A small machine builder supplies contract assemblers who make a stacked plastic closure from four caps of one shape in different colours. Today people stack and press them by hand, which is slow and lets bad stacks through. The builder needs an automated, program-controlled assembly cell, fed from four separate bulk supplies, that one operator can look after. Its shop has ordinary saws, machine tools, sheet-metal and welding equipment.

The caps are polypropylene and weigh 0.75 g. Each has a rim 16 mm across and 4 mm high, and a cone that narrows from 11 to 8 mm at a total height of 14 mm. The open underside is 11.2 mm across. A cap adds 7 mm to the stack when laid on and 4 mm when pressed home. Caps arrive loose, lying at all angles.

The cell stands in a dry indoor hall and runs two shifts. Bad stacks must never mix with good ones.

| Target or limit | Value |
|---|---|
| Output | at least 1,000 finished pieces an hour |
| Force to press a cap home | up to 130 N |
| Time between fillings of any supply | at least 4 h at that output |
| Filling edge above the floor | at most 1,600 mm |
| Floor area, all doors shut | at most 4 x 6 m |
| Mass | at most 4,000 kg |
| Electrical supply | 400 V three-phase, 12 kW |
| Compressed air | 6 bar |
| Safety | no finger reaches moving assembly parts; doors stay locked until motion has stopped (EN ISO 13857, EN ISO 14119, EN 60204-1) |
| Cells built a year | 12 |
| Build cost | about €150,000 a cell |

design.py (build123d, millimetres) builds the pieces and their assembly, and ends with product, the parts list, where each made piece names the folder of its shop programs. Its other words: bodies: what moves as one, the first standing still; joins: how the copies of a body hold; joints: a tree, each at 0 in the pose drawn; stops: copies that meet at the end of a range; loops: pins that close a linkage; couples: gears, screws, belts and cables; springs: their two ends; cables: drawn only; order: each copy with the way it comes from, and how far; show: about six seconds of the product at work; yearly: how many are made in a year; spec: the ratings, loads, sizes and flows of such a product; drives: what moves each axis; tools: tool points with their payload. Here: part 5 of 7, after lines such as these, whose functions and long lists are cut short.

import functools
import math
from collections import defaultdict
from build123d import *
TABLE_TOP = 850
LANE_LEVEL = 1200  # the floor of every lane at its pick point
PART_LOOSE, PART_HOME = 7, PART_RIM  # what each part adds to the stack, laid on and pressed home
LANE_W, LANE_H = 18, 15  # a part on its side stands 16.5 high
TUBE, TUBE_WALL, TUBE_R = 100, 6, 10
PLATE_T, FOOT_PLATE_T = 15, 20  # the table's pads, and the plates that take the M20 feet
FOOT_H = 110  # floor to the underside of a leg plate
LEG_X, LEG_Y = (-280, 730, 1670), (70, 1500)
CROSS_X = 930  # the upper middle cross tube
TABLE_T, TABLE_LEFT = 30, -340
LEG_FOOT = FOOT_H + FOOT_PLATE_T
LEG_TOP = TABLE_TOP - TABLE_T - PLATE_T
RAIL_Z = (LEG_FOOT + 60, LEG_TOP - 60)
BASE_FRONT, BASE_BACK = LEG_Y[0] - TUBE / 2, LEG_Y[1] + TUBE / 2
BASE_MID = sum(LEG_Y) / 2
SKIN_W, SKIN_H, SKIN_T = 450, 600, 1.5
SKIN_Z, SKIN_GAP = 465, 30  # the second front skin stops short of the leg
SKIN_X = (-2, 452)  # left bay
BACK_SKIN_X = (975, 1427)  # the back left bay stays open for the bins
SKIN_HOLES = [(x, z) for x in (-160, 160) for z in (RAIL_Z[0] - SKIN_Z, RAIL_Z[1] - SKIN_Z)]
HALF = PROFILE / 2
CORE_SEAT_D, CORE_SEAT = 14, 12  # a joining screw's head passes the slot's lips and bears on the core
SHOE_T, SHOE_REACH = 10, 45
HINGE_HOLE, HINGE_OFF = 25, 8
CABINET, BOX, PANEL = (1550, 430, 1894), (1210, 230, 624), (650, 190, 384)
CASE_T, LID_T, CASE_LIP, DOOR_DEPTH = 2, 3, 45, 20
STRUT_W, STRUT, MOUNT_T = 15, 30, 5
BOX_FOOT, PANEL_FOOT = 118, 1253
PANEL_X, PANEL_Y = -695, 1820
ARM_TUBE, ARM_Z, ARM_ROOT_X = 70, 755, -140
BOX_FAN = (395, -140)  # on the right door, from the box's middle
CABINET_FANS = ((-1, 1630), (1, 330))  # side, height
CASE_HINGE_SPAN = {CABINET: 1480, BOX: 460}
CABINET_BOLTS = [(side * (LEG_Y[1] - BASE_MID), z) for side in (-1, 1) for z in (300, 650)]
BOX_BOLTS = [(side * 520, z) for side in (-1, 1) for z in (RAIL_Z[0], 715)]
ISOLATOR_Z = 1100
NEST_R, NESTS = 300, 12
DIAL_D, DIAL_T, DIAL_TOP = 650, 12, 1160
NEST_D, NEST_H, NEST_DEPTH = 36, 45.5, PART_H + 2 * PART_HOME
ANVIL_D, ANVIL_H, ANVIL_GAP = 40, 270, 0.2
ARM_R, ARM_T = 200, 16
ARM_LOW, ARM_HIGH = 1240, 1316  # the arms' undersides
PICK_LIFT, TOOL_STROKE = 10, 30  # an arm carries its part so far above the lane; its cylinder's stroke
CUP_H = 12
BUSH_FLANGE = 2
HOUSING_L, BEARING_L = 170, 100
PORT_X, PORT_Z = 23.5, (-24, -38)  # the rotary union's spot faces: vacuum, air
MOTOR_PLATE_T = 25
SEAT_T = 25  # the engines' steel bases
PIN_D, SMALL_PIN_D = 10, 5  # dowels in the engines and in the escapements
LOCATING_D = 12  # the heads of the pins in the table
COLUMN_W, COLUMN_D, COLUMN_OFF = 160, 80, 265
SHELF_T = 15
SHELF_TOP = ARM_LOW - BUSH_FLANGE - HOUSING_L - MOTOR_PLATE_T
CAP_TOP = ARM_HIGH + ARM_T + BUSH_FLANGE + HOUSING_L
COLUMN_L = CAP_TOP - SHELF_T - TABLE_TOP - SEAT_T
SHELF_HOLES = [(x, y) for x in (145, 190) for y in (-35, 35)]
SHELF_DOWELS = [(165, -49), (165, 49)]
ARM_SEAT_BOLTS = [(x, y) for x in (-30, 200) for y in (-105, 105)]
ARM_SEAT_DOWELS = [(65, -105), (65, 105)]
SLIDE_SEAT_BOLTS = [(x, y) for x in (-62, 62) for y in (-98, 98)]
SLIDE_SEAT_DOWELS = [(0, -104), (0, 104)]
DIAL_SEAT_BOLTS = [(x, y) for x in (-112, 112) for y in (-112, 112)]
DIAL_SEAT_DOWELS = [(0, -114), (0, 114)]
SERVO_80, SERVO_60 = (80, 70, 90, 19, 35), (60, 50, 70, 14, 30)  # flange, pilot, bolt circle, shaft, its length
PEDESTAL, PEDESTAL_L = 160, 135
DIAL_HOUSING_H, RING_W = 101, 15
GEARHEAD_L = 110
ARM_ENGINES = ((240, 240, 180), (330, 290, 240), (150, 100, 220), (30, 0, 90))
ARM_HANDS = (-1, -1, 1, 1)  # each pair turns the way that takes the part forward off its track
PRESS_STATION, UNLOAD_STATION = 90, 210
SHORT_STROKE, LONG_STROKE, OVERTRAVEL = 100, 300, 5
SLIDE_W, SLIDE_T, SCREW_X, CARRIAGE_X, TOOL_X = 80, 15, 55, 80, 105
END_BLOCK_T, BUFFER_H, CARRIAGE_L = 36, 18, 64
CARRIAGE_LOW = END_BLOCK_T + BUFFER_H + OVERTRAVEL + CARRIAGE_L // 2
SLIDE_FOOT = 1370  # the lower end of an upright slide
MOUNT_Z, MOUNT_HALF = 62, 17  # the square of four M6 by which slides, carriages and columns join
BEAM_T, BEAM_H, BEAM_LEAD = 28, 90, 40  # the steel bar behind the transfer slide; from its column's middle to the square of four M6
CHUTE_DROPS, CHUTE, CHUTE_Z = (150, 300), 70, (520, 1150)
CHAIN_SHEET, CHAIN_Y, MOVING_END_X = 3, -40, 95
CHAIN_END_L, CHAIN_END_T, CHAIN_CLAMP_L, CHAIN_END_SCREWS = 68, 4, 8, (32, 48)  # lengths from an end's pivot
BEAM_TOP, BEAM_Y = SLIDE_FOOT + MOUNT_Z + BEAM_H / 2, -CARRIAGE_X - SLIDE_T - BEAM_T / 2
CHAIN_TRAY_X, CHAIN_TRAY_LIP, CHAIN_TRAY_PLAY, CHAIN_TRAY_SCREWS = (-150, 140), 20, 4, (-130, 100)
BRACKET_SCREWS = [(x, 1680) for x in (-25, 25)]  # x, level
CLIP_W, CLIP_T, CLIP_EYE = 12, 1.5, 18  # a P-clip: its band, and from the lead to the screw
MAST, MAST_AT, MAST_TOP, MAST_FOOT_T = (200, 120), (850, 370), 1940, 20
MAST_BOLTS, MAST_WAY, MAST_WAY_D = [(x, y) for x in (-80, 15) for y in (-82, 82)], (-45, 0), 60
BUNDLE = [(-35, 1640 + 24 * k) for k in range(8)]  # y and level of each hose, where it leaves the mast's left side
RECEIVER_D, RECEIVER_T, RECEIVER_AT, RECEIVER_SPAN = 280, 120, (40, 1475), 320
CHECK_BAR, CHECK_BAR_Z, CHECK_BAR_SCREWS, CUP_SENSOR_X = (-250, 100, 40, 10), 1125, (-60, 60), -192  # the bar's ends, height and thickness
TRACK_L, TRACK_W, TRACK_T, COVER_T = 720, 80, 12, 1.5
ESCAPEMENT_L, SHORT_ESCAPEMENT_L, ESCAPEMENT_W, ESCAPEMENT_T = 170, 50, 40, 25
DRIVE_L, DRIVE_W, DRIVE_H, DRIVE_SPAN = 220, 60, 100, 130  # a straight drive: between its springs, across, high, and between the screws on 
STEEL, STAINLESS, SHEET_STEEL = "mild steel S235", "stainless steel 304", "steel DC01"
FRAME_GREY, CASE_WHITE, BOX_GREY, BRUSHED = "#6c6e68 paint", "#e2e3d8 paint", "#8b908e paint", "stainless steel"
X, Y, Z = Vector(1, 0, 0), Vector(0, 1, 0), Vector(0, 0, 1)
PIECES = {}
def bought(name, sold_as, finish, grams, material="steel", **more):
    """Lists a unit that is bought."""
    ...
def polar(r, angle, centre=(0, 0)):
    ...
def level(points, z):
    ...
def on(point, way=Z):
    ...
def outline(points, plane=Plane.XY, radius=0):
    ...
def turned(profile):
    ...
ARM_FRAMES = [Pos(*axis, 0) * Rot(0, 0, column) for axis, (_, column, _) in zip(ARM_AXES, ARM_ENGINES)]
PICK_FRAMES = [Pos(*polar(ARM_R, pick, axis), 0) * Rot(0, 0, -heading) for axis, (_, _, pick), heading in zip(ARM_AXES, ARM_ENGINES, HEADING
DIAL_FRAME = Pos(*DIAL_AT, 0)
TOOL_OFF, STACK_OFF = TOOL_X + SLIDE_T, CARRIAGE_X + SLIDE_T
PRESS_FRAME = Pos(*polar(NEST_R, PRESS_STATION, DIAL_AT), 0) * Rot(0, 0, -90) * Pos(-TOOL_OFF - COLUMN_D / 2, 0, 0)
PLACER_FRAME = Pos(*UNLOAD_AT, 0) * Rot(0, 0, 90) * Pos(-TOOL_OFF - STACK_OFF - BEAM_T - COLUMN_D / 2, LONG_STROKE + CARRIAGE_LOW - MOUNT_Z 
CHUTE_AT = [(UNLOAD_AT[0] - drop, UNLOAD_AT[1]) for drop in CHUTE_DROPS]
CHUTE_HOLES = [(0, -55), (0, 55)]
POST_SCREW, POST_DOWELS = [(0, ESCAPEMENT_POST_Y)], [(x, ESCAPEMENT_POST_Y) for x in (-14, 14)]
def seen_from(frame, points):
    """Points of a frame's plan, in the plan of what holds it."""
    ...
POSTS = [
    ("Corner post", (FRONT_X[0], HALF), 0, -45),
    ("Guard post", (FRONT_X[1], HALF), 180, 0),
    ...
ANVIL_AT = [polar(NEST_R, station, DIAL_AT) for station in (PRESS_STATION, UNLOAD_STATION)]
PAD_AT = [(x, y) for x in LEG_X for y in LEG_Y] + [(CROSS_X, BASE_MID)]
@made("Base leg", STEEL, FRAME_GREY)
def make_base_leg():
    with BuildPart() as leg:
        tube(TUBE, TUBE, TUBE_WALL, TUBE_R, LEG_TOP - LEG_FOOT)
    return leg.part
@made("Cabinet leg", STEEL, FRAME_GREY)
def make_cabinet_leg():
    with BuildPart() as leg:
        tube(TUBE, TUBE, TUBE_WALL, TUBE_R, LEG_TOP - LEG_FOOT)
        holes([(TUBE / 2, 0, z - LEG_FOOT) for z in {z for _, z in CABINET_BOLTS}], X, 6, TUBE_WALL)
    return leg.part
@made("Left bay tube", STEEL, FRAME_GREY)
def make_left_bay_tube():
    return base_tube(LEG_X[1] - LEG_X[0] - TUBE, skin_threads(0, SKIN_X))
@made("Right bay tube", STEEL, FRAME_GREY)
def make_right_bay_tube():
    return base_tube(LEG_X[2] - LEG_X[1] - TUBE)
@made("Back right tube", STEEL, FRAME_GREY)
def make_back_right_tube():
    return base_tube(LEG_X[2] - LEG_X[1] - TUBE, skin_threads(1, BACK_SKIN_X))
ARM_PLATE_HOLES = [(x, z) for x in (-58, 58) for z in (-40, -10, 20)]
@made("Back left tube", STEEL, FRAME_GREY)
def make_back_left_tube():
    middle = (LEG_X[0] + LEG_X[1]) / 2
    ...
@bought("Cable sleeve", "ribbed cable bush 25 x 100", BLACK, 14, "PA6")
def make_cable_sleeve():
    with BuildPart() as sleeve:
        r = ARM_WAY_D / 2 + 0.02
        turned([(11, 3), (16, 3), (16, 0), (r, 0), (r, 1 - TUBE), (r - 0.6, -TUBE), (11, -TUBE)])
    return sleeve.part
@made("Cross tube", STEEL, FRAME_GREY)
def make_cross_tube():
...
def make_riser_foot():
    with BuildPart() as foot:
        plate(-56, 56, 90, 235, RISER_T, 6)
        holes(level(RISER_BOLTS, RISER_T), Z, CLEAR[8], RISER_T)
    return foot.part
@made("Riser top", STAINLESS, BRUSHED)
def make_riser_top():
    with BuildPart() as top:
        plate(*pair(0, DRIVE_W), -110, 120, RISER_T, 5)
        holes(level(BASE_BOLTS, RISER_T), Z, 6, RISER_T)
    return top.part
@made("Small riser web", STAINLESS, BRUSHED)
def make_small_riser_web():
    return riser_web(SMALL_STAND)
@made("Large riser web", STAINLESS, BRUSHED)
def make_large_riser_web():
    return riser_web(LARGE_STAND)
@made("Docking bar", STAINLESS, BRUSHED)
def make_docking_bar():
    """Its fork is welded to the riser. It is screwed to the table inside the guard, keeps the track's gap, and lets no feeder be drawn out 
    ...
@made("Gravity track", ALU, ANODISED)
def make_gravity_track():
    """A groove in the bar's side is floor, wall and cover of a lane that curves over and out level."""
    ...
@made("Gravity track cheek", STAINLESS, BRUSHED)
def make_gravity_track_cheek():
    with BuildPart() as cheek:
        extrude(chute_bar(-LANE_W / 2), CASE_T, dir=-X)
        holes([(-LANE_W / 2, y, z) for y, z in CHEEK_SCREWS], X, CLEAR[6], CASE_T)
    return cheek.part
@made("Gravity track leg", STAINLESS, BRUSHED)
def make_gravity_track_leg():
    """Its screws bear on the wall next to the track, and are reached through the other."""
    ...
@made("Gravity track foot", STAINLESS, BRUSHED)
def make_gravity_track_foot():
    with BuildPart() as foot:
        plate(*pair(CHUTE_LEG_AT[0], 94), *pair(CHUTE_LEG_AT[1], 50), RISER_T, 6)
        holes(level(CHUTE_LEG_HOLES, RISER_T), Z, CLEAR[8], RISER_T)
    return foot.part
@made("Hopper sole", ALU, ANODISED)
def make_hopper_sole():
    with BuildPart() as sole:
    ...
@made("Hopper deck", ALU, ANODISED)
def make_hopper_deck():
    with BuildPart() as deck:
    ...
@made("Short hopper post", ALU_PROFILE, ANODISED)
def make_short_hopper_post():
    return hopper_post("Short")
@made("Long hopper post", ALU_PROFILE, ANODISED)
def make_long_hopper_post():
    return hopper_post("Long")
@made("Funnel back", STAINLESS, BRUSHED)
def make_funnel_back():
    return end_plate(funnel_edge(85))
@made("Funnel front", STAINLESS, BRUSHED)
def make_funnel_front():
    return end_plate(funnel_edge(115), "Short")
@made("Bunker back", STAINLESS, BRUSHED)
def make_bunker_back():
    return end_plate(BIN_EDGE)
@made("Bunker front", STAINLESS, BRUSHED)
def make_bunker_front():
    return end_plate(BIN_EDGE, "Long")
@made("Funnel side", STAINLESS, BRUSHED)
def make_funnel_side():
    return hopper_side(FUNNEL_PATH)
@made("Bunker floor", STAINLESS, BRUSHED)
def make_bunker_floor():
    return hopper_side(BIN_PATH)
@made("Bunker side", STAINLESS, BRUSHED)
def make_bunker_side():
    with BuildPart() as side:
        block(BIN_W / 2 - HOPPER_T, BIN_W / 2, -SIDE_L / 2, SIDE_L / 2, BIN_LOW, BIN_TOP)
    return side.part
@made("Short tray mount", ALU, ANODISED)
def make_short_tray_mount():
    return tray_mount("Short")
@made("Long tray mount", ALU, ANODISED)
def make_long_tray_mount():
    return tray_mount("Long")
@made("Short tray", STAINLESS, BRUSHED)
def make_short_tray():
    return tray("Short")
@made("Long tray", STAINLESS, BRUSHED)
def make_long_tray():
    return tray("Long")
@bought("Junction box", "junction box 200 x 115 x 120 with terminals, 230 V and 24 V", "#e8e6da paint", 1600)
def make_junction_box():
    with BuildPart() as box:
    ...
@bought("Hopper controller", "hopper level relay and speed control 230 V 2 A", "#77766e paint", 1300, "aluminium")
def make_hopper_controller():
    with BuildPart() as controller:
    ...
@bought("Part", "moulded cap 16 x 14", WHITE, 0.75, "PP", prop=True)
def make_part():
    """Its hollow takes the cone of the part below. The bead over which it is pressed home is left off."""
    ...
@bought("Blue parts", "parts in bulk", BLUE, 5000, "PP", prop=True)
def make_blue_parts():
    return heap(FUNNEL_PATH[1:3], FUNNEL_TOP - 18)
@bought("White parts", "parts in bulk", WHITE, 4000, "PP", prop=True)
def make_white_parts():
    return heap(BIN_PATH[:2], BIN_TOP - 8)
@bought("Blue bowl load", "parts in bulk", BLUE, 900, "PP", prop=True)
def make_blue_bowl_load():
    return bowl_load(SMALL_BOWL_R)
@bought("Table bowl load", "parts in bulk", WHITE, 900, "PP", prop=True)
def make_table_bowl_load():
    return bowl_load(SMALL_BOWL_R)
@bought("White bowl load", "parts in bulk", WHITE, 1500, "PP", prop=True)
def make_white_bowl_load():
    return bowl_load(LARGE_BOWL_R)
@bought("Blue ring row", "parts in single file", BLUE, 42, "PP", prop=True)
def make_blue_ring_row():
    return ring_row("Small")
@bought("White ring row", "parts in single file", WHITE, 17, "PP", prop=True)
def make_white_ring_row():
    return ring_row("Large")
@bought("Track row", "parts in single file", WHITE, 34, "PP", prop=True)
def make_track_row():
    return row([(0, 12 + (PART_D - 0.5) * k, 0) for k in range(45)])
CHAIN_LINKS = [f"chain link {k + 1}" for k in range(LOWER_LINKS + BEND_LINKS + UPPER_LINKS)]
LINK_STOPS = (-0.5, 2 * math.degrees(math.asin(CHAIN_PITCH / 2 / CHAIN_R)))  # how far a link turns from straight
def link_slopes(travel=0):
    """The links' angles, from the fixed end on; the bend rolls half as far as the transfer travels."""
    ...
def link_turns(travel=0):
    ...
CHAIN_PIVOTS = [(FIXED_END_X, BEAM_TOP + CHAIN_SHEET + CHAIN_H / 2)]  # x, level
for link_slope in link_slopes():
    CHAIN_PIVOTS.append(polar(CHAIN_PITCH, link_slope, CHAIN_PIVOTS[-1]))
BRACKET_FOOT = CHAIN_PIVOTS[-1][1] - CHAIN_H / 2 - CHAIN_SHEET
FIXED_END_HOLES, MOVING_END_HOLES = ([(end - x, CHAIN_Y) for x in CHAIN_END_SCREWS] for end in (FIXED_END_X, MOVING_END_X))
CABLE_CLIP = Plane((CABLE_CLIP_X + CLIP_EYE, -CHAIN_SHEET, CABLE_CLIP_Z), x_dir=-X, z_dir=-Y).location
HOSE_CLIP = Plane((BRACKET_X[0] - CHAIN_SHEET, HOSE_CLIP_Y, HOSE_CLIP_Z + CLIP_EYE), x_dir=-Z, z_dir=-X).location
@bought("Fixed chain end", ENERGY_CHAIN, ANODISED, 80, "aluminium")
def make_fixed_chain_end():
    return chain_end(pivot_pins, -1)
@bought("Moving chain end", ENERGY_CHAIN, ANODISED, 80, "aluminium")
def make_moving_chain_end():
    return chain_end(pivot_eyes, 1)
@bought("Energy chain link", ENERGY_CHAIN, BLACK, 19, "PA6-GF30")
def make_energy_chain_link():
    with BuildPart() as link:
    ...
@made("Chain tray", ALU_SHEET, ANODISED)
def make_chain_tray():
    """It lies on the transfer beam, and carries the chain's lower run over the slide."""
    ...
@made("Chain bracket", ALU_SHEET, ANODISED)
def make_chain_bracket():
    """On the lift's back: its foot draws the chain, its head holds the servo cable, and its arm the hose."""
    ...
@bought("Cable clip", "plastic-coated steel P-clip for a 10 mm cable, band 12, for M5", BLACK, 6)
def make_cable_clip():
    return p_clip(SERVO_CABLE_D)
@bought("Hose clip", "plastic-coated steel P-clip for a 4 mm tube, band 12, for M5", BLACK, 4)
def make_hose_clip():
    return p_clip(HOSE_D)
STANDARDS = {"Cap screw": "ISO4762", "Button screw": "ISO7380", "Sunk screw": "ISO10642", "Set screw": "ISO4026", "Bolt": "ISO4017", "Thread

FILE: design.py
PIECES["Clinch nut"] = {"bought": "CLINCH M6"}
PIECES["Small clinch nut"] = {"bought": "CLINCH M5"}
PIECES["Anvil nut"] = {"bought": "ISO4032 M12"}
PIECES["Standoff"] = {"bought": "STANDOFF M3x12"}


@functools.cache
def make_pin(d, length):
    with BuildPart() as pin:
        r, lead = d / 2, d / 10
        turned([(0, 0), (r - lead, 0), (r, lead), (r, length - lead), (r - lead, length), (0, length)])
    return pin.part


LOCATING_L, LOCATING_HEAD, LOCATING_PLAY, LOCATING_TIGHT = 20, 7, 0.04, 0.02


@bought("Dowel", "locating pin, shank 10 p6 x 20, round head 12 e6 x 7 with lead-in", "steel", 19)
def make_dowel():
    """It is pressed into the table up to its head."""
    with BuildPart() as pin:
        r, head = (PIN_D + LOCATING_TIGHT) / 2, (LOCATING_D - LOCATING_PLAY) / 2
        turned([(0, -LOCATING_L), (r - 1, -LOCATING_L), (r, 1 - LOCATING_L), (r, 0), (head, 0), (head, LOCATING_HEAD - 3), (head - 1, LOCATING_HEAD), (0, LOCATING_HEAD)])
    return pin.part


@bought("Diamond pin", "locating pin, shank 10 p6 x 20, diamond head 12 e6 x 7 with lead-in", "steel", 17)
def make_diamond_pin():
    """It bears along x only, and so takes up an error in the distance from the round pin."""
    with BuildPart() as pin:
        add(make_dowel())
        for side in (-1, 1):
            extrude(outline([(-7, side), (0, side * 5.5), (7, side), (7, side * 7), (-7, side * 7)]), LOCATING_HEAD, dir=Z, mode=Mode.SUBTRACT)
    return pin.part


@functools.cache
def make_clinch_nut():
    with BuildPart() as nut:
        turned([(3, -0.9), (CLINCH_HOLE / 2, -0.9), (CLINCH_HOLE / 2, 0), (5.5, 0), (5.5, 4), (3, 4)])
    return nut.part


@functools.cache
def make_small_clinch_nut():
    with BuildPart() as nut:
        turned([(2.5, -0.9), (SMALL_CLINCH_HOLE / 2, -0.9), (SMALL_CLINCH_HOLE / 2, 0), (4.35, 0), (4.35, 2), (2.5, 2)])
    return nut.part


@functools.cache
def make_anvil_nut():
    with BuildPart() as nut:
        with BuildSketch():
            RegularPolygon(9, 6, major_radius=False)
            Circle(6, mode=Mode.SUBTRACT)
        extrude(amount=10.8)
    return nut.part


WASHER_T, PLAIN_WASHER_T = 3.4, 1.6


@bought("Washer", "plain washer M6, 6.4 x 12 x 1.6, to ISO 7089", "zinc steel", 1)
def make_washer():
    with BuildPart() as washer:
        turned([(3.2, 0), (6, 0), (6, PLAIN_WASHER_T), (3.2, PLAIN_WASHER_T)])
    return washer.part


@bought("Lock washer", "wedge-lock washer pair M16", BRUSHED, 7, STAINLESS)
def make_lock_washer():
    with BuildPart() as washer:
        turned([(8.5, 0), (12.7, 0), (12.7, WASHER_T), (8.5, WASHER_T)])
    return washer.part


@functools.cache
def make_standoff():
    with BuildPart() as standoff:
        turned([(1.5, 0), (2.1, 0), (2.1, STANDOFF_L), (1.5, STANDOFF_L)])
    return standoff.part


# ---------------------------------------------------------------- putting it together
# Screws on the feeders and on moving links are set with medium thread-locker, which is not listed as a join

places, bodies = defaultdict(list), defaultdict(list, frame=[])
joins, joints, loops, stops, couples, springs, drives, tools, flows, order = ([] for _ in range(10))
HERE = Location()
FLIP = Rot(180, 0, 0)


def numbers(vector):
    return [round(v, 5) + 0 for v in vector]


def lay(point, x_dir, z_dir):
    return Plane(tuple(point), x_dir=x_dir, z_dir=z_dir).location


def upright(y, x=0, z=0):
    """A flat piece that stands on the wall at y, thick toward -y."""
    return lay((x, y, z), X, -Y)


def join(how, copy, *others):
    joins.extend([copy, other, how] for other in others)


class Site:
    """A frame in which pieces are placed, the body that they belong to, and the list that takes the steps."""

    def __init__(self, frame, body, steps):
        self.frame, self.body, self.steps = frame, body, steps

    def at(self, place=HERE, body=None):
        return Site(self.frame * place, body or self.body, self.steps)

    def point(self, *point):
        return numbers((self.frame * Pos(*point)).position)

    def way(self, way):
        return numbers((self.frame * Pos(way)).position - self.frame.position)

    def place(self, piece, place=HERE, body=None):
        places[piece].append(self.frame * place)
        copy = f"{piece}-{len(places[piece])}"
        bodies[body or self.body].append(copy)
        return copy

    def step(self, copies, way, travel, then=()):
        """then: the further moves outward, where the way in isn't straight."""
        way_in = {"path": [self.way(move) for move in (way * travel, *then)]} if then else {"from": self.way(way), "travel": travel}
        self.steps.append({"put": list(copies), **way_in})
        return copies

    def put(self, piece, place=HERE, way=Z, travel=300, then=()):
        return self.step([self.place(piece, place)], way, travel, then)[0]

    def each(self, piece, spots, way=Z, travel=300, then=()):
        return self.step([self.place(piece, place) for place in spots], way, travel, then)

    def unit(self, parts, way, travel=300):
        """The parts (piece, place, body) of one bought unit go in together."""
        return self.step([self.place(*part) for part in parts], way, travel)

    def screws(self, kind, d, length, points, way=Z, then=()):
        piece = f"{kind} M{d}x{length}"
        PIECES[piece] = {"bought": f"{STANDARDS[kind]} M{d}x{length}"}
        return self.each(piece, [on(p, way) for p in points], way, length + 30, then)

    def pins(self, into, d, length, points, way=Z, then=()):
        """Dowels that are pressed into a copy until their outer ends lie at these points."""
        piece = f"Pin {d}x{length}"
        PIECES[piece] = {"bought": f"ISO2338 {d}x{length}"}
        join("press", into, *self.each(piece, [on(p, -way) for p in points], way, length + 10, then))

    def group(self, name, place=HERE, body=None):
        """What is built aside, and then fitted as one."""
        aside = Site(self.frame * place, body or self.body, [])
        aside.name = name
        return aside

    def fit(self, aside, way=Z, travel=300, then=()):
        self.steps.append({"group": aside.name, "steps": aside.steps})
        self.step(["@" + aside.name], way, travel, then)

    def joint(self, name, kind, axis=Z, point=(0, 0, 0), **more):
        """A joint between this site's body and the body of that name."""
        joints.append({"name": name, "type": kind, "on": self.body, "moves": name, "at": self.point(*point), "axis": self.way(axis), **more})


def stop(joint, at, *between):
    stops.append({"joint": joint, "at": at, "between": list(between)})


def drive(joint, by, rated, peak, speed, **more):
    drives.append({"joint": joint, "by": list(by), "rated": rated, "peak": peak, "speed": speed, **more})


cell = Site(HERE, "frame", order)
STUDS, SWINGS = {}, {}


def earth(site, name, piece, point, way, then=()):
    """Sets an earth stud, and notes where its wire starts."""
    STUDS[name] = Vector(site.point(*(Vector(point) + way * STUD_H)))
    return site.put(piece, on(point, way), way, 30, then)


def build_base():
    legs = {}
    for piece, columns in (("Base leg", LEG_X[:2]), ("Cabinet leg", LEG_X[2:])):
        spots = [(x, y) for x in columns for y in LEG_Y]
        legs.update(zip(spots, cell.each(piece, [Pos(x, y, LEG_FOOT) for x, y in spots], travel=700)))
    tubes = {}
    for z in RAIL_Z:
        for y, outward, pieces in ((LEG_Y[0], -Y, ("Left bay tube", "Right bay tube")), (LEG_Y[1], Y, ("Back left tube", "Back right tube"))):
            for piece, x0, x1 in zip(pieces, LEG_X, LEG_X[1:]):
                tubes[piece, z] = cell.put(piece, lay(((x0 + x1) / 2, y, z), outward, X), outward)
                join("weld", tubes[piece, z], legs[x0, y], legs[x1, y])
        for piece, x in zip(("Box tube", "Cross tube", "Cross tube"), LEG_X):
            if (x, z) != (LEG_X[1], RAIL_Z[1]):
                tubes[x, z] = cell.put(piece, lay((x, BASE_MID, z), -X, Y), travel=700)
                join("weld", tubes[x, z], *[legs[x, y] for y in LEG_Y])
    middle = cell.put("Cross tube", lay((CROSS_X, BASE_MID, LEG_TOP - TUBE / 2), -X, Y))
    join("weld", middle, tubes["Right bay tube", RAIL_Z[1]], tubes["Back right tube", RAIL_Z[1]], cell.put("Middle pad", Pos(CROSS_X, BASE_MID, LEG_TOP)))
    for piece, z, way in (("Leg plate", FOOT_H, -Z), ("Table pad", LEG_TOP, Z)):
        for leg, end in zip(legs.values(), cell.each(piece, [Pos(x, y, z) for x, y in legs], way, 80)):
            join("weld", leg, end)
    join("weld", tubes[LEG_X[2], RAIL_Z[1]], earth(cell, "frame", "Frame earth stud", (LEG_X[2] - TUBE / 2, BASE_MID - 120, RAIL_Z[1]), -X, [Z * -200]))
    join("press", tubes["Back left tube", RAIL_Z[1]], cell.put("Cable sleeve", on((ARM_ROOT_X, BASE_BACK - TUBE, ARM_Z), -Y), -Y, TUBE + 20))
    shelf = cell.put("Bin shelf", Pos((LEG_X[0] + LEG_X[1]) / 2, BIN_Y, RAIL_Z[0] + TUBE / 2), X, 1700)
    join("weld", shelf, *[tubes[x, RAIL_Z[0]] for x in LEG_X[:2]])
    cell.each("Levelling foot", [Pos(x, y, 0) for x, y in legs], -Z, 80)
    cell.put("Table", Pos(0, 0, TABLE_TOP - TABLE_T))
    cell.screws("Sunk screw", 12, 45, level(PAD_AT[:-1], TABLE_TOP))
    cell.screws("Sunk screw", 12, 40, level(PAD_AT[-1:], TABLE_TOP))
    for y, outward, middles in ((BASE_FRONT, -Y, SKIN_X), (BASE_BACK, Y, BACK_SKIN_X)):
        for x in middles:
            wall = cell.at(lay((x, y, SKIN_Z), Z.cross(outward), outward))
            wall.put("Narrow skin" if x == SKIN_X[1] else "Skin")
            wall.screws("Button screw", 5, 10, level(SKIN_HOLES, SKIN_T))
    for name, at in zip(("good chute", "reject chute"), CHUTE_AT):
        chute = cell.group(name, Pos(*at, 0))
        join("weld", chute.put("Chute", Pos(0, 0, CHUTE_Z[0])), chute.put("Chute flange", Pos(0, 0, TABLE_TOP), travel=400))
        cell.fit(chute, travel=400)
        cell.at(Pos(*at, 0)).screws("Cap screw", 8, 20, level(CHUTE_HOLES, TABLE_TOP + CHUTE_FLANGE_T))


def hinges(door, kind, levels, screw):
    """Two hinges on a door whose hinge line is x = 0; the door's face is y = 0. Gives the first one's wing and leaf."""
    pairs = [door.unit([(f"{kind} wing", Pos(0, -HINGE_OFF, z)), (f"{kind} leaf", Pos(0, -HINGE_OFF, z), "frame")], -Y, 60) for z in levels]
    door.screws("Button screw", 6, screw, [(-HINGE_HOLE, -LEAF_T, z) for z in levels], -Y)
    return pairs[0]


def hang(site, door, kind, levels, screw, closes_on, opens_on):
    hinge = hinges(door, kind, levels, screw)
    site.fit(door, -Y)
    site.screws("Button screw", 6, screw, [(HINGE_HOLE, -LEAF_T, z) for z in levels], -Y)
    site.joint(door.body, "hinge", point=(0, -HINGE_OFF, 0), range=[0, DOOR_SWING[kind]], holds_by=hinge)
    stop(door.body, 0, *closes_on)
    stop(door.body, DOOR_SWING[kind], opens_on, hinge[1])


def clinch_nuts(site, sheet, points):
    join("press", sheet, *site.each("Clinch nut", [on((x, CASE_T, z), Y) for x, z in points], Y, 20))


def casing(site, case, body, floor, top):
    shell = site.put(body)
    if case == PANEL:
        clinch_nuts(site, shell, PANEL_SCREWS)
    else:
        clinch_nuts(site, shell, [(side * (hinge_x(case) + HINGE_HOLE), z) for side in (-1, 1) for z in case_hinges(case)])
    lids = [site.put(floor, Pos(0, 0, -LID_T), -Z, 60)]
    if case != PANEL:
        struts = [Pos(side * STRUT_X[case], case[1] - CASE_T - STRUT / 2, 0) for side in (-1, 1)]
        join("weld", shell, *site.each(body.replace("body", "strut"), struts, -Y, case[1] + 50))
    lids.append(site.put(top, Pos(0, 0, case[2])))
    join("weld", shell, *lids)
    if case != PANEL:
        ends = site.each("Door stop", [Pos(0, DOOR_DEPTH + POST_T + STRUT / 2, z) for z in (0, case[2] - DOOR_STOP_H)], -Y, 100)
        for end, cover in zip(ends, lids):
            join("weld", end, cover)
        for side, way in (("right", X), ("left", -X)):
            point = way * (case[0] / 2 - CASE_T) + Vector(0, STUD_Y, case[2] / 2)
            join("press", shell, earth(site, f"{body.split()[0].lower()} {side}", "Earth stud", point, -way, [way * -60, Y * -200]))
    return shell, *lids


def clip_entry(site, case, shell, piece, entry):
    join("snap", site.put(piece, Pos(entry[0], case[1], entry[1]) * Rot(0, 0, 180), Y, 30), shell)


def gear_face(case):
    return case[1] - CASE_T - STRUT - MOUNT_T


def mount_gear(site, case, name, units):
    """Fills a mounting plate aside; the plate's face is y = 0 of the site that this gives."""
    gear = site.group(name.lower(), Pos(0, gear_face(case), 0))
    gear.sheet = gear.put(name, upright(MOUNT_T))
    for piece, spots, span in units:
        gear.each(piece, [Pos(x, 0, z) for x, z in spots], -Y)
        gear.screws("Cap screw", 5, 8, [(x, -LUG_T, z) for x, middle in spots for z in pair(middle, span)], -Y)
    return gear


def fit_gear(site, case, gear):
    site.fit(gear, -Y, case[1] + 50)
    site.screws("Cap screw", 6, 16, [(side * STRUT_X[case], gear_face(case), z) for side in (-1, 1) for z in mount_screws(case)], -Y)


def case_doors(site, case, kind):
    """The doors are hung, and drawn, with their locks open."""
    end = site.put(f"{kind} door post", way=-Y, travel=100)
    site.screws("Sunk screw", 6, 25, post_screws(case), -Y)
    for side, turn in (("right", HERE), ("left", Rot(0, 180, 0))):
        name = f"{kind.lower()} {side} door"
        line = site.at(Pos(0, 0, case[2] / 2) * turn * Pos(hinge_x(case), 0, 0))
        door, levels = line.group(name, body=name), pair(0, CASE_HINGE_SPAN[case])
        sheet = door.put(f"{kind} door")
        clinch_nuts(door, sheet, [(-HINGE_HOLE, z) for z in levels])
        join("press", sheet, earth(door, name, "Earth stud", (DOOR_STUD_X, CASE_T, 0), Y))
        lock, make = door.at(Pos(door_handle_x(case), 0, 0)), "Key lock" if name == "box left door" else "Door lock"
        cam = lock.at(body=name + " lock")
        parts = lock.unit([(make, HERE), (make + " spindle", HERE, cam.body)], -Y, 80)
        lock.screws("Button screw", 6, 12, [(0, CASE_T, z) for z in pair(0, LOCK_SPAN)], Y)
        cam.put("Lock cam", way=Y, travel=20)
        cam.screws("Button screw", 6, 10, [(0, CAM_Y + CAM_T, 0)], Y)
        if case == BOX:
            join("snap", door.put("Filter fan", Pos(BOX_FAN[0] - hinge_x(BOX), 0, BOX_FAN[1]) * turn, -Y), sheet)
        hang(line, door, "Case hinge", levels, 12, (sheet, end), sheet)
        lock.joint(cam.body, "hinge", Y, range=[0, 90], holds_by=parts)
        for angle in (0, 90):
            stop(cam.body, angle, *parts)


RAIL_UNITS = {
    "Terminals": (-390, 400), "Breaker": (-270,), "Small breaker": (-210, -510), "Contactor": (-140, -85), "Power supply": (0,),
    "Safety controller": (110,), "Network switch": (220,), "Fuse block": (290,), "Signal module": (518,),
}  # fmt: skip


def build_cabinet():
    cabinet = cell.group("cabinet", CABINET_FRAME)
    shell, floor, top = casing(cabinet, CABINET, "Cabinet body", "Cabinet floor", "Cabinet top")
    for piece, points in (("Clinch nut", seen_from(CABINET_DISPLAY, DISPLAY_HOLES)), ("Small clinch nut", seen_from(CABINET_LIGHT, STACK_LIGHT_HOLES))):
        join("press", top, *cabinet.each(piece, [on(p, -Z) for p in level(points, CABINET[2])], -Z, 20))
    join("weld", floor, *cabinet.each("Cabinet foot plate", [Pos(*at, -LID_T - FOOT_PLATE_T) for at in CABINET_FEET], -Z, 60))
    fit_rod(cabinet.at(CABINET_ROD_AT), "Cabinet", CASE_T, 10, [Y * 60, X * 500])
    clip_entry(cabinet, CABINET, shell, "Cabinet entry", CABINET_ENTRY)
    clip_entry(cabinet, CABINET, shell, "Top entry", CABINET_TOP_ENTRY)
    join("press", shell, *cabinet.each("Clinch nut", [on((x, CABINET[1] - CASE_T, z), -Y) for x, z in WALL_DUCT_SCREWS], -Y, CABINET[1] + 50))
    cabinet.put("Wall duct", Pos(WALL_DUCT_AT[0], CABINET[1] + WALL_DUCT[1] / 2, WALL_DUCT_AT[1]), Y, 40)
    cabinet.screws("Button screw", 6, 10, [(x, CABINET[1] + CASE_T, z) for x, z in WALL_DUCT_SCREWS], Y)
    cabinet.each("Levelling foot", [Pos(*at, -CABINET_FOOT) for at in CABINET_FEET], -Z, 80)
    cabinet.put("Mains gland", on((*MAINS_AT, -LID_T), -Z), -Z, 60)
    cabinet.put("Gland nut", Pos(*MAINS_AT, 0), travel=40)
    gear = mount_gear(cabinet, CABINET, "Cabinet plate", [("Servo drive", DRIVE_AT, DRIVE_SPAN), ("Engine computer", COMPUTER_AT, COMPUTER_SPAN)])
    rail, low_rail = gear.each("Mounting rail", [Pos(0, 0, z) for z in (DIN_Z, LOW_DIN_Z)], -Y)
    gear.screws("Button screw", 5, 6, [(x, -1, z) for x, z in DIN_SCREWS], -Y)
    for piece, middles in RAIL_UNITS.items():
        for unit in gear.each(piece, [Pos(x, 0, DIN_Z) for x in middles], -Y):
            join("snap", unit, rail)
    for unit in gear.each("Small breaker", [Pos(x, 0, LOW_DIN_Z) for x in BRANCH_X], -Y):
        join("snap", unit, low_rail)
    board = gear.at(upright(MOUNT_T, *BOARD_AT))
    join("press", gear.sheet, *board.each("Standoff", [Pos(*at, 0) for at in BOARD_HOLES]))
    board.put("Interface board", Pos(0, 0, STANDOFF_L))
    board.screws("Cap screw", 3, 6, level(BOARD_HOLES, STANDOFF_L + BOARD_T))
    fit_gear(cabinet, CABINET, gear)
    for piece, side, z in [*[("Filter fan", *fan) for fan in CABINET_FANS], ("Isolator", 1, ISOLATOR_Z - CABINET_FOOT)]:
        join("snap", cabinet.put(piece, Pos(side * CABINET[0] / 2, FAN_Y, z) * Rot(0, 0, 90 * side), X * side), shell)
    roof = cabinet.at(Pos(0, 0, CABINET[2] + LID_T))
    join("snap", top, *roof.each("Cabinet grommet", [CABINET_DISPLAY * Pos(*DISPLAY_LEAD, 0), CABINET_LIGHT], travel=20))
    roof.put("Display", CABINET_DISPLAY)
    roof.at(CABINET_DISPLAY).screws("Button screw", 6, 10, level(DISPLAY_HOLES, LUG_T))
    roof.put("Stack light pole", CABINET_LIGHT)
    roof.at(CABINET_LIGHT).screws("Button screw", 5, 10, level(STACK_LIGHT_HOLES, 5))
    roof.put("Stack light", CABINET_LIGHT * Pos(0, 0, POLE_H))
    cell.fit(cabinet, X, 500)
    fitted = cell.at(CABINET_FRAME)
    fitted.screws("Cap screw", 6, 10, [(x, CABINET[1] - CASE_T, z - CABINET_FOOT) for x, z in CABINET_BOLTS], -Y)
    case_doors(fitted, CABINET, "Cabinet")


def build_box():
    box = cell.group("feeder control box", BOX_FRAME)
    shell, _, _ = casing(box, BOX, "Box body", "Box lid", "Box lid")
    clip_entry(box, BOX, shell, "Box entry", BOX_ENTRY)
    units = [("Feed controller", FEED_CONTROL_AT, FEED_CONTROL_SPAN), ("Valve block", [VALVES_AT], VALVES_SPAN), ("Air unit", [AIR_UNIT_AT], AIR_UNIT_SPAN)]
    fit_gear(box, BOX, mount_gear(box, BOX, "Box plate", units))
    cell.fit(box, -X)
    fitted = cell.at(BOX_FRAME)
    fitted.screws("Cap screw", 6, 10, [(x, BOX[1] - CASE_T, z - BOX_FOOT) for x, z in BOX_BOLTS], -Y)
    case_doors(fitted, BOX, "Box")


def build_panel():
    panel = cell.group("operator panel")
    case = panel.at(PANEL_FRAME)
    _, floor, _ = casing(case, PANEL, "Panel body", "Panel floor", "Panel top")
    root_plate = lay((ARM_ROOT_X, BASE_BACK, ARM_Z), -X, Y)
    chain = [
        floor,
        panel.put("Panel post", Pos(PANEL_X, PANEL_Y, ARM_Z), -Z),
        panel.put("Panel arm", lay((PANEL_X, PANEL_Y, ARM_Z), Z, X), X),
        panel.put("Panel root", lay((ARM_ROOT_X, PANEL_Y, ARM_Z), -X, -Y), -Y),
        panel.put("Panel flange", root_plate, -Y),
    ]
    for a, b in zip(chain, chain[1:]):
        join("weld", a, b)
    front = case.group("panel front")
    face = front.at(Pos(0, -CASE_T, 0))
    clinch_nuts(face, front.put("Panel front", upright(0)), SCREEN_SCREWS)
    join("snap", face.put("Screen plate", upright(0), -Y), face.put("Screen", Pos(0, -CASE_T, SCREEN_Z), -Y))
    face.screws("Button screw", 6, 10, [(x, -CASE_T, z) for x, z in SCREEN_SCREWS], -Y)
    knobs = [on((x, -CASE_T, z), -Y) for x, z in PANEL_BUTTONS]
    front.each("Push button", knobs[:-1], -Y, 60)
    front.each("Stop button", knobs[-1:], -Y, 60)
    front.each("Button nut", [on((x, 0, z), Y) for x, z in PANEL_BUTTONS], Y, 60)
    case.fit(front, -Y)
    case.screws("Button screw", 6, 10, [(x, -CASE_T, z) for x, z in PANEL_SCREWS], -Y)
    cell.fit(panel, Y)
    cell.at(root_plate).screws("Cap screw", 6, 20, level(ARM_PLATE_HOLES, ARM_PLATE_T))


def seat_engine(engine, frame, bolts, dowels, aside=None):
    """Lowers an engine's steel base onto a round and a diamond pin, and bolts it down; aside is how far off its seat it must come down."""
    seat = cell.at(frame)
    for piece, at in zip(("Dowel", "Diamond pin"), dowels):
        join("press", "Table-1", seat.put(piece, Pos(*at, TABLE_TOP), travel=60))
    if aside:
        seat.fit(engine, Z, LOCATING_HEAD + 1, [aside, Z * 1200])
    else:
        seat.fit(engine, travel=1200)
    seat.screws("Cap screw", 12, 45, level(bolts, TABLE_TOP + SEAT_T))


def add_motor(site, name, size, moving, coupling_piece=None, coupling_z=0):
    """A motor whose flange is this site's z = 0, with its coupling. Gives stator, rotor and coupling."""
    motor = site.group(name + " motor")
    parts = list(motor.unit([(f"Motor {size[0]}", HERE), (f"Rotor {size[0]}", HERE, moving)], -Z))
    if coupling_piece:
        parts.append(motor.at(body=moving).put(coupling_piece, Pos(0, 0, coupling_z), travel=80))
        join("clamp", parts[2], parts[1])
    site.fit(motor, -Z, 120)
    d = 6 if size == SERVO_80 else 5
    site.screws("Cap screw", d, 20, level(servo_holes(size), -MOTOR_FLANGE_T), -Z)
    return parts


def vacuum_tool(site, piece, length, stem, elbow_turn):
    """A tool whose shoulder is this site's origin."""
    tool = site.put(piece, way=-Z, travel=stem + 20)
    site.put("Suction cup", Pos(0, 0, -length), -Z, 20)
    site.put("Elbow", Pos(0, 0, stem) * Rot(0, 0, elbow_turn), travel=20)
    return tool


DIAL_FOOT = TABLE_TOP + SEAT_T + PEDESTAL_L + SHELF_T
DIAL_RATIO = 10


def build_anvils():
    for k, at in enumerate(ANVIL_AT):
        site = cell.at(Pos(*at, TABLE_TOP))
        site.put("Anvil")
        site.screws("Cap screw", 12, 50, [(0, 0, -TABLE_T)], -Z, [Z * -250, X * 1500])
        setting = site.group(f"anvil bolt {k + 1}")
        setting.screws("Bolt", 12, 40, [(0, 0, DIAL_TOP - DIAL_T - ANVIL_GAP - 7.5 - TABLE_TOP)])
        setting.put("Anvil nut", Pos(0, 0, ANVIL_H), -Z, 40)
        site.fit(setting, travel=40)


def build_dial_engine():
    base = cell.group("rotary engine base", DIAL_FRAME)
    pedestal = [base.put(piece, Pos(0, 0, z)) for piece, z in (("Dial engine base", TABLE_TOP), ("Pedestal", TABLE_TOP + SEAT_T), ("Pedestal top", DIAL_FOOT - SHELF_T))]
    join("weld", pedestal[1], pedestal[0], pedestal[2])
    seat_engine(base, DIAL_FRAME, DIAL_SEAT_BOLTS, DIAL_SEAT_DOWELS)
    seat = cell.at(DIAL_FRAME * Pos(0, 0, DIAL_FOOT))
    engine = seat.group("rotary engine")
    turning = engine.at(body="dial")
    engine.put("Dial housing")
    _, carrier, sun = engine.unit([("Gearhead", HERE), ("Planet carrier", HERE, "dial"), ("Sun pinion", HERE, "dial rotor")], -Z, 120)
    engine.screws("Cap screw", 6, 20, level(GEARHEAD_BOLTS, 12))
    motor = add_motor(engine.at(Pos(0, 0, -GEARHEAD_L)), "dial", SERVO_80, "dial rotor")
    bellows = turning.put("Dial coupling", Pos(0, 0, DIAL_COUPLING_Z), travel=120)
    engine.unit([("Outer ring", Pos(0, 0, RING_SEAT)), ("Inner ring", Pos(0, 0, RING_SEAT), "dial")], Z, 60)
    engine.screws("Cap screw", 5, 20, level(RING_OUTER_BOLTS, RING_SEAT + RING_W - 5.5))
    hub_z = RING_SEAT + RING_W
    join("clamp", bellows, carrier, turning.put("Dial hub", Pos(0, 0, hub_z), travel=100))
    seat.fit(engine, travel=350)
    seat.pins(pedestal[2], PIN_D, 30, level(DIAL_HOUSING_DOWELS, 15))
    seat.screws("Cap screw", 8, 30, level(DIAL_HOUSING_BOLTS, 15))
    dial = seat.at(Pos(0, 0, hub_z + HUB_T + DIAL_T), "dial")
    dial.put("Dial", Pos(0, 0, -DIAL_T))
    dial.screws("Cap screw", 5, 35, level(RING_INNER_BOLTS, 0))
    nests = dial.each("Nest", [Pos(*at, 0) for at in NEST_AT], travel=60)
    dial.screws("Sunk screw", 5, 35, level(NEST_AT, NEST_H - NEST_DEPTH))
    below = nests[PRESS_STATION * NESTS // 360]
    for k in range(3):
        part = dial.put("Part", Pos(*polar(NEST_R, PRESS_STATION), NEST_H - NEST_DEPTH + k * PART_HOME), travel=60)
        join("rests", part, below)
        below = part
    seat.joint("dial", "hinge", point=(0, 0, hub_z))
    seat.joint("dial rotor", "hinge", point=(0, 0, -GEARHEAD_L))
    couples.append({"follows": "dial rotor", "drive": "dial", "ratio": DIAL_RATIO, "between": [sun, carrier], "unit": True})
    drive("dial", motor[:2], 30, 90, 360)
    tools.append({"on": nests[0], "at": dial.point(*NEST_AT[0], NEST_H), "payload_kg": 0.2})


def build_arm(engine, name, nose, arm_z, angle, carrier):
    """One arm with its spindle, housing, motor and tool; nose is the housing's frame, and carrier the shelf or cap under its plate."""
    unit = engine.group(name, nose)
    outward = Vector(unit.way(Z))
    lower = outward.Z > 0
    housing = unit.put("Spindle housing")
    join("press", housing, unit.put("Sleeve bearing", Pos(0, 0, -BEARING_L) * FLIP, -Z, 120))
    for z in SEAL_Z[::-1]:
        backing, length = ("Seal spacer", SPACER_L) if z == SEAL_Z[-1] else ("Lantern ring", LANTERN_L)
        unit.put(backing, Pos(0, 0, z - SEAL_W / 2 - length), travel=BEARING_L)
        join("press", housing, unit.put("Spindle seal", Pos(0, 0, z), travel=60))
    join("press", housing, unit.put("Sleeve bearing", travel=40))
    spindle = unit.at(body=name).put("Arm spindle", Rot(0, 0, angle if lower else 180 - angle), -Z, 220)
    plate_z = -HOUSING_L - MOTOR_PLATE_T
    unit.put("Motor plate", Pos(0, 0, plate_z), -Z, 60)
    unit.screws("Cap screw", 6, 25, level(HOUSING_BOLTS, HOUSING_FLANGE_T - HOUSING_L))
    unit.each("Elbow", [lay((PORT_X, 0, z), Y * outward.Z, X) for z in PORT_Z], X, 30)
    arm = Site(engine.frame * Pos(0, 0, arm_z) * Rot(0, 0, angle), name, unit.steps)
    join("clamp", arm.put("Arm", way=outward, travel=40), spindle)
    arm.screws("Cap screw", 6, 25, [(CLAMP_X, CLAMP_HALF, ARM_T / 2)], Y)
    arm.each("Elbow", [lay((0, y, ARM_T * lower), X, outward) for y in CHANNEL_Y], outward, 20)
    head, tool = arm.at(Pos(ARM_R, 0, ARM_LOW + ARM_T - arm_z)), name.replace("arm", "tool")
    cylinder = head.unit([("Tool cylinder", HERE), ("Tool rod", HERE, tool)], outward, 40)
    arm.screws("Set screw", 4, 6, [(ARM_R + NOSE_FIT / 2 + 6, 0, ARM_T / 2)], X)
    cup = head.at(body=tool).put("Suction cup", Pos(0, 0, ROD_END), -Z, 20)
    motor = add_motor(unit.at(Pos(0, 0, plate_z)), name, SERVO_80, name, "Arm coupling", 9)
    join("clamp", motor[2], spindle)
    engine.fit(unit, -X if lower else Z, 500)
    top, aside = (SHELF_TOP if lower else CAP_TOP) + MOTOR_PLATE_T, [Y * 400] * lower
    engine.pins(carrier, PIN_D, 40, level(SHELF_DOWELS, top), then=aside)
    engine.screws("Cap screw", 8, 40, level(SHELF_HOLES, top), then=aside)
    engine.joint(name, "hinge", point=(0, 0, arm_z))
    drive(name, motor[:2], 3.2, 9.6, 1200)
    head.joint(tool, "slide", range=[-TOOL_STROKE, 0])
    for end in (-TOOL_STROKE, 0):
        stop(tool, end, *cylinder)
    drive(tool, cylinder, 8, 14, 400)  # the spring lifts with 8 N at least, and the air presses with 14
    if name == "lower arm 1":
        for y, z, bar in zip(CHANNEL_Y, PORT_Z, (0.6, 1.5)):  # the vacuum and the air through a rotary union
            inlet, outlet = unit.point(PORT_X + ELBOW_Z, ELBOW_REACH - 1, z), arm.point(ELBOW_REACH - 1, y, ARM_T + ELBOW_Z)
            flows.append({"of": "air", "bar": bar, "in": inlet, "out": outlet, "bore": 2})
    tools.append({"on": cup, "at": head.point(0, 0, ROD_END - CUP_H), "payload_kg": 0.2})
    return arm


ARM_SITES = {}


def cover_column(engine, x):
    face = engine.at(lay((x + COLUMN_D / 2, 0, TABLE_TOP + SEAT_T + HAND_HOLE_Z), Y, X))
    face.put("Column cover", travel=40)
    face.screws("Button screw", 5, 10, level(COLUMN_COVER_HOLES, CASE_T))


def build_arm_engine(k):
    station, heading, pick = ARM_ENGINES[k]
    engine = cell.group(f"arm engine {k + 1}", ARM_FRAMES[k])
    base = engine.put("Arm engine base", Pos(0, 0, TABLE_TOP))
    column = engine.put("Arm column", Pos(COLUMN_OFF, 0, TABLE_TOP + SEAT_T))
    shelf, cap = engine.put("Column shelf", Pos(0, 0, SHELF_TOP - SHELF_T), -X), engine.put("Column cap", Pos(0, 0, CAP_TOP - SHELF_T))
    join("weld", column, base, shelf, cap)
    cover_column(engine, COLUMN_OFF)
    lower, upper = f"lower arm {k + 1}", f"upper arm {k + 1}"
    ARM_SITES[lower] = build_arm(engine, lower, Pos(0, 0, ARM_LOW - BUSH_FLANGE), ARM_LOW, pick - heading, shelf)
    ARM_SITES[upper] = build_arm(engine, upper, Pos(0, 0, CAP_TOP - HOUSING_L) * FLIP, ARM_HIGH, station + 180 - heading, cap)
    seat_engine(engine, ARM_FRAMES[k], ARM_SEAT_BOLTS, ARM_SEAT_DOWELS)

def build_slide(site, name, size, stroke, lead, forces, speed, tool=None, up=Z, bracket=False):
    """A ball-screw slide with its carriage at the motor's end, built aside and screwed to what carries it."""
    slide, screw_body = site.group(name), name + " screw"
    z, top = CARRIAGE_LOW + stroke, thrust_z(stroke) + END_BLOCK_T
    slide.put(f"{size} slide base")
    slide.put(f"{size} rail", way=X)
    slide.screws("Cap screw", 5, 20, [(RAIL_H - 8.5, 0, hole) for hole in rail_holes(stroke)], X)
    slide.at(body=name).put("Runner", Pos(0, 0, z))
    rider = slide.group(name + " carriage", Pos(0, 0, z), name)
    carriage = rider.put("Carriage")
    nut, shaft = rider.unit([(f"{size} ball nut", Pos(SCREW_X, 0, CARRIAGE_L / 2)), (f"{size} ball screw", Pos(SCREW_X, 0, -z), screw_body)], Z, z + 60)
    rider.screws("Cap screw", 5, 20, level(NUT_HOLES, CARRIAGE_L / 2 + 10))
    slide.fit(rider, X)
    riding = slide.at(Pos(0, 0, z), name)
    riding.screws("Cap screw", 6, 50, [(RUNNER_X + CARRIAGE_SEAT, *hole) for hole in RUNNER_HOLES], X)
    far_end, buffers = Pos(0, 0, END_BLOCK_T) * FLIP, [on(p, -Z) for p in level(BUFFER_AT[: BUFFERS[stroke]], 0)]
    for end, place, bearing, depth in (("far", far_end, "Bearing", FAR_FLOAT + FAR_W), ("near", Pos(0, 0, thrust_z(stroke)), "Thrust", END_SEAT)):
        support, seat = slide.at(place).group(f"{name} {end} block"), slide.at(place)
        support.put("End block")
        if end == "near":
            stop(name, OVERTRAVEL, carriage, support.each("Buffer", buffers, -Z, 30)[0])
        seat.fit(support, travel=150)
        seat.screws("Sunk screw", 6, 30, [(-SLIDE_T, y, z) for y, z in BLOCK_BOLTS], -X)
        race, cap_z = Pos(SCREW_X, 0, END_BLOCK_T - depth), END_BLOCK_T + THRUST_PROUD * (end == "near")
        _, inner = seat.unit([(f"{bearing} outer ring", race), (f"{bearing} inner ring", race, screw_body)], Z, 120)
        join("press", inner, shaft)  # the journal is k5, and the outer ring slides into its H7 seat under the cap; both are drawn nominal
        if end == "near":
            slide.at(body=screw_body).put("Lock nut", Pos(SCREW_X, 0, top + THRUST_PROUD), travel=120)
        seat.put("Bearing cap", Pos(0, 0, cap_z), travel=120)
        seat.screws("Cap screw", 4, 16, level(CAP_HOLES, cap_z + CAP_T))
    slide.put("Motor block", Pos(0, 0, slide_length(stroke) - MOTOR_BLOCK_T), X)
    slide.screws("Sunk screw", 5, 25, [(-SLIDE_T, y, slide_length(stroke) - MOTOR_BLOCK_T / 2) for y in BLOCK_BOLT_Y], -X)
    motor = add_motor(slide.at(Pos(SCREW_X, 0, slide_length(stroke)) * FLIP), name, SERVO_60, screw_body, "Slide coupling", 11.5)
    join("clamp", motor[2], shaft)
    if tool:
        riding.put("Tool holder", way=X)
        riding.screws("Cap screw", 6, 40, [(TOOL_X + 5, *hole) for hole in MOUNT_SQUARE], X)
        shoulder = riding.at(Pos(TOOL_X, 0, -HOLDER_H / 2))
        tip = shoulder.put(tool, way=-Z, travel=80) if tool == "Ram" else vacuum_tool(shoulder, tool, RAM_L - CUP_H, HOLDER_H, 0)
        riding.screws("Set screw", 4, 6, [(TOOL_X + STEM / 2 + 6, 0, 0)], X)
        tools.append({"on": tip, "at": shoulder.point(0, 0, -RAM_L), "payload_kg": 0.2})
    if bracket:
        fit_chain_bracket(slide.at(LIFT_BACK))
    site.fit(slide, X, 60, [up * 800])
    fixings = [(y, MOUNT_Z + dz) for y, dz in MOUNT_SQUARE] + BEAM_BOLTS * (stroke == LONG_STROKE)
    site.screws("Sunk screw", 6, 25, [(0, *at) for at in fixings], X, [X * 110, up * 800])
    # The far buffers stand before two of those screws, and go in after them
    stop(name, -stroke - OVERTRAVEL, carriage, site.each("Buffer", [far_end * spot for spot in buffers], Z, 10, [X * 110, up * 800])[0])
    site.joint(name, "slide", point=(SCREW_X, 0, z), range=[-stroke - OVERTRAVEL, OVERTRAVEL])
    site.joint(screw_body, "hinge", point=(SCREW_X, 0, top))
    couples.append({"follows": screw_body, "drive": name, "ratio": -360 / lead, "between": [shaft, nut], "unit": True})
    drive(name, motor[:2], *forces, speed, brake=True)


SLIDE_AT = Pos(COLUMN_D / 2 + SLIDE_T, 0, SLIDE_FOOT)
TRANSFER_AT = SLIDE_AT * lay((BEAM_T, MOUNT_Z - BEAM_LEAD, MOUNT_Z), X, -Y)
LIFT_AT = SLIDE_AT * Pos(BEAM_T + STACK_OFF, MOUNT_Z - BEAM_LEAD - CARRIAGE_LOW - LONG_STROKE, 0)
LIFT_BACK = Pos(-SLIDE_T, 0, -SLIDE_FOOT) * Rot(0, 0, -90)
CHAIN_FRAME = PLACER_FRAME * LIFT_AT * LIFT_BACK


def clinched(site, piece, place, seats):
    """A sheet with a clinch nut behind each seat, built aside."""
    aside = site.group(piece.lower())
    sheet = aside.put(piece, place)
    for seat in seats:
        join("press", sheet, aside.at(seat * Pos(0, 0, -CHAIN_SHEET) * FLIP).put("Small clinch nut", travel=20))
    return aside


def chain_screws(site, points, way=Z):
    site.screws("Thread lock screw", 5, 12, points, way)


def fit_chain_bracket(back):
    seats = [CABLE_CLIP, HOSE_CLIP, *[Pos(*at, BRACKET_FOOT + CHAIN_SHEET) for at in MOVING_END_HOLES]]
    back.fit(clinched(back, "Chain bracket", HERE, seats), -Y, 150)
    chain_screws(back, [(x, -CHAIN_SHEET, z) for x, z in BRACKET_SCREWS], -Y)
    for piece, seat in (("Cable clip", CABLE_CLIP), ("Hose clip", HOSE_CLIP)):
        back.at(seat).put(piece, travel=40)
        chain_screws(back.at(seat), [(0, 0, CLIP_T)])


def fit_chain_tray():
    site, top = cell.at(CHAIN_FRAME), BEAM_TOP + CHAIN_SHEET
    site.fit(clinched(site, "Chain tray", Pos(0, 0, BEAM_TOP), [Pos(*at, top) for at in FIXED_END_HOLES]), Y, 60, [Z * 800])
    chain_screws(site, [(x, BEAM_Y, top) for x in CHAIN_TRAY_SCREWS])


def fit_energy_chain():
    """Each link's cheeks spring open over the pins of the one before."""
    site, pivots = cell.at(CHAIN_FRAME), [(x, CHAIN_Y, z) for x, z in CHAIN_PIVOTS]
    chain = site.group("energy chain")
    chain.put("Fixed chain end", Pos(*pivots[0]))
    for before, name, pivot, slope, turn in zip(["frame", *CHAIN_LINKS], CHAIN_LINKS, pivots, link_slopes(), link_turns()):
        chain.steps.append({"put": [chain.place("Energy chain link", Pos(*pivot) * Rot(0, -slope, 0), name)], "in_place": "opened"})
        site.at(body=before).joint(name, "hinge", -Y, pivot, range=[round(end - turn, 2) for end in LINK_STOPS], limp=before in CHAIN_LINKS)
    chain.at(body="transfer").put("Moving chain end", Pos(*pivots[-1]), -X, 30)
    loops.append({"between": [CHAIN_LINKS[-1], "transfer"], "at": site.point(*pivots[-1]), "axis": site.way(Y)})
    site.fit(chain, Z, 5, [X * 210, Z * 800])
    chain_screws(site, level(FIXED_END_HOLES, BEAM_TOP + CHAIN_SHEET + CHAIN_END_T))
    chain_screws(site.at(body="transfer"), level(MOVING_END_HOLES, BRACKET_FOOT + CHAIN_SHEET + CHAIN_END_T))


def slide_column(name, frame, beam=False):
    """The column that carries the beam has no threads, and is the same piece as an arm engine's."""
    engine = cell.group(name, frame)
    base, column = engine.put("Slide engine base", Pos(0, 0, TABLE_TOP)), engine.put("Arm column" if beam else "Slide column", Pos(0, 0, TABLE_TOP + SEAT_T))
    join("weld", base, column)
    if beam:
        join("weld", column, engine.put("Transfer beam", TRANSFER_AT, X))
        cover_column(engine, 0)
    join("press", column, engine.put("Column plug", Pos(0, 0, TABLE_TOP + SEAT_T + COLUMN_L), travel=40))
    return engine


def build_linear_engines():
    press = slide_column("press engine", PRESS_FRAME)
    build_slide(press.at(SLIDE_AT), "press", "Short", SHORT_STROKE, 10, (500, 1500), 500, "Ram")
    seat_engine(press, PRESS_FRAME, SLIDE_SEAT_BOLTS, SLIDE_SEAT_DOWELS)
    seat_engine(slide_column("pick and place column", PLACER_FRAME, True), PLACER_FRAME, SLIDE_SEAT_BOLTS, SLIDE_SEAT_DOWELS, X * 70)
    placer = cell.at(PLACER_FRAME)
    build_slide(placer.at(TRANSFER_AT), "transfer", "Long", LONG_STROKE, 20, (350, 1000), 1000, up=Y)
    fit_chain_tray()
    build_slide(placer.at(LIFT_AT, "transfer"), "lift", "Short", SHORT_STROKE, 10, (500, 1500), 500, "Pick tube", bracket=True)
    fit_energy_chain()


def shod_post(site, name, piece, shoe, turn=HERE):
    """A post on its shoe, which stands at shoe; the shoe's screw into the table follows later."""
    post = site.group(name, shoe)
    post.put(piece, Pos(0, 0, SHOE_T) * turn)
    post.put("Shoe", way=-Z, travel=40)
    post.screws("Sunk screw", 8, 25, [(0, 0, 0)], -Z)
    return post


def screw_shoe(site, shoe, then=()):
    site.at(shoe).screws("Cap screw", 8, 20, [(0, SHOE_REACH, SHOE_T)], then=then)


def close_lane(site, kind, width, screws, then=()):
    """Two guides and a cover, on the same screws."""
    site.each(f"{kind} guide", [Pos(x, 0, 0) for x in guide_x(width)], travel=20, then=then)
    site.put(f"{kind} cover", Pos(0, 0, LANE_H), travel=10, then=then)
    site.screws("Button screw", 4, 25, guide_screws(width, screws, LANE_H + COVER_T))


def build_escapement_posts():
    for pick in PICK_FRAMES:
        site = cell.at(pick * Pos(0, 0, TABLE_TOP))
        site.pins("Table-1", SMALL_PIN_D, 20, level(POST_DOWELS, 10))
        post = site.put("Escapement post")
        cell.screws("Cap screw", 8, 50, level(seen_from(pick, POST_SCREW), TABLE_TOP - TABLE_T), -Z, [Z * -250, X * 1900])
        site.pins(post, SMALL_PIN_D, 20, level(POST_DOWELS, ESCAPEMENT_POST_L + 9))


def build_escapements():
    for k, pick in enumerate(PICK_FRAMES):
        kind, length = ("Short escapement", SHORT_ESCAPEMENT_L) if k == 2 else ("Escapement", ESCAPEMENT_L)
        lane = cell.at(pick * Pos(0, 0, LANE_LEVEL))
        dead_plate = lane.group(f"escapement {k + 1}")
        floor = dead_plate.put(kind)
        dead_plate.put("Part sensor", on((0, 0, -ESCAPEMENT_T), -Z), -Z, 40)
        dead_plate.put("Part stop", travel=20)
        dead_plate.screws("Sunk screw", 3, 12, level(STOP_SCREWS, STOP_T))
        under_arm = [Y * -62, Z * 900]
        lane.fit(dead_plate, travel=10, then=[X * 50 * ARM_HANDS[k], *under_arm])
        lane.screws("Sunk screw", 6, 40, level(POST_SCREW, 0))
        join("rests", lane.put("Part", travel=STOP_T + 1, then=under_arm), floor)
        close_lane(lane, kind, ESCAPEMENT_W, escapement_screws(length), under_arm)


def build_track_heads():
    for name, pick in zip(HEAD_OUTLINES, PICK_FRAMES):
        lane = cell.at(pick * Pos(0, 0, LANE_LEVEL))
        head, under = lane.group(f"{name.lower()} track head"), level(HEAD_SCREWS, HEAD_TOP - HEAD_H)
        head.put(f"{name} track head")
        head.each("Head sleeve", [Pos(*p) for p in under], -Z, 30)
        lane.fit(head, -Y, 700)
        lane.each("Washer", [on(p, -Z) for p in under], -Z, 20, [Y * -700])
        lane.screws("Cap screw", 6, 30, level(HEAD_SCREWS, HEAD_TOP - HEAD_H - PLAIN_WASHER_T), -Z, [Y * -700])


MAST_FACE = Pos(MAST_AT[0], MAST_AT[1] - MAST[1] / 2, 0)
RECEIVER_FRAME = MAST_FACE * Pos(RECEIVER_AT[0], 0, RECEIVER_AT[1])
CUP_SENSOR_FRAME = MAST_FACE * Pos(CUP_SENSOR_X, -CHECK_BAR[3], CHECK_BAR_Z)


def build_mast():
    mast = cell.group("mast", Pos(*MAST_AT, 0))
    foot, column = mast.put("Mast foot", Pos(0, 0, TABLE_TOP)), mast.put("Mast", Pos(0, 0, MAST_FOOT))
    join("weld", column, foot)
    join("snap", column, *mast.each("Mast grommet", [on((-MAST[0] / 2, y, z), -X) for y, z in BUNDLE], -X, 20))
    join("press", column, mast.put("Mast plug", Pos(0, 0, MAST_TOP), travel=40))
    cell.fit(mast, travel=1200)
    cell.screws("Cap screw", 12, 45, level(shifted(MAST_BOLTS, MAST_AT), MAST_FOOT))
    face, sensor = cell.at(MAST_FACE), cell.at(CUP_SENSOR_FRAME)
    face.put("Check bar", upright(0, z=CHECK_BAR_Z), -Y)
    face.screws("Cap screw", 6, 16, [(x, -CHECK_BAR[3], CHECK_BAR_Z) for x in CHECK_BAR_SCREWS], -Y)
    sensor.put("Cup sensor", way=-Y)
    sensor.screws("Button screw", 5, 16, [(x, -LEAF_T, 0) for x in CUP_SENSOR_SCREWS], -Y)


def build_receiver():
    tank = cell.at(RECEIVER_FRAME)
    tank.put("Air receiver", way=-Y)
    tank.screws("Button screw", 6, 12, [(0, -LEAF_T, z) for z in pair(0, RECEIVER_SPAN)], -Y)


def build_hoods():
    for frame in ARM_FRAMES:
        head = cell.at(frame * Pos(0, 0, CAP_TOP + MOTOR_PLATE_T))
        head.put("Motor hood", travel=500)
        head.each("Washer", [Pos(*p) for p in level(HOOD_SCREWS, LEAF_T)], travel=HOOD_H)
        head.screws("Button screw", 6, 16, level(HOOD_SCREWS, LEAF_T + PLAIN_WASHER_T))


def wall(a, b):
    """x runs from the face of the post at a toward the post at b."""
    return Pos(*a, 0) * Rot(0, 0, math.degrees(math.atan2(b[1] - a[1], b[0] - a[0]))) * Pos(HALF, 0, 0)


def rail_at(z):
    return lay((0, 0, z), Y, X)


def core_screws(site, points, way):
    """Through a profile from its face at these points, into the core of the next. The pane in the slots keeps a rail from turning."""
    site.screws("Cap screw", 8, 60, [Vector(p) - way * CORE_SEAT for p in points], way)


P = [at for _, at, _, _ in POSTS]
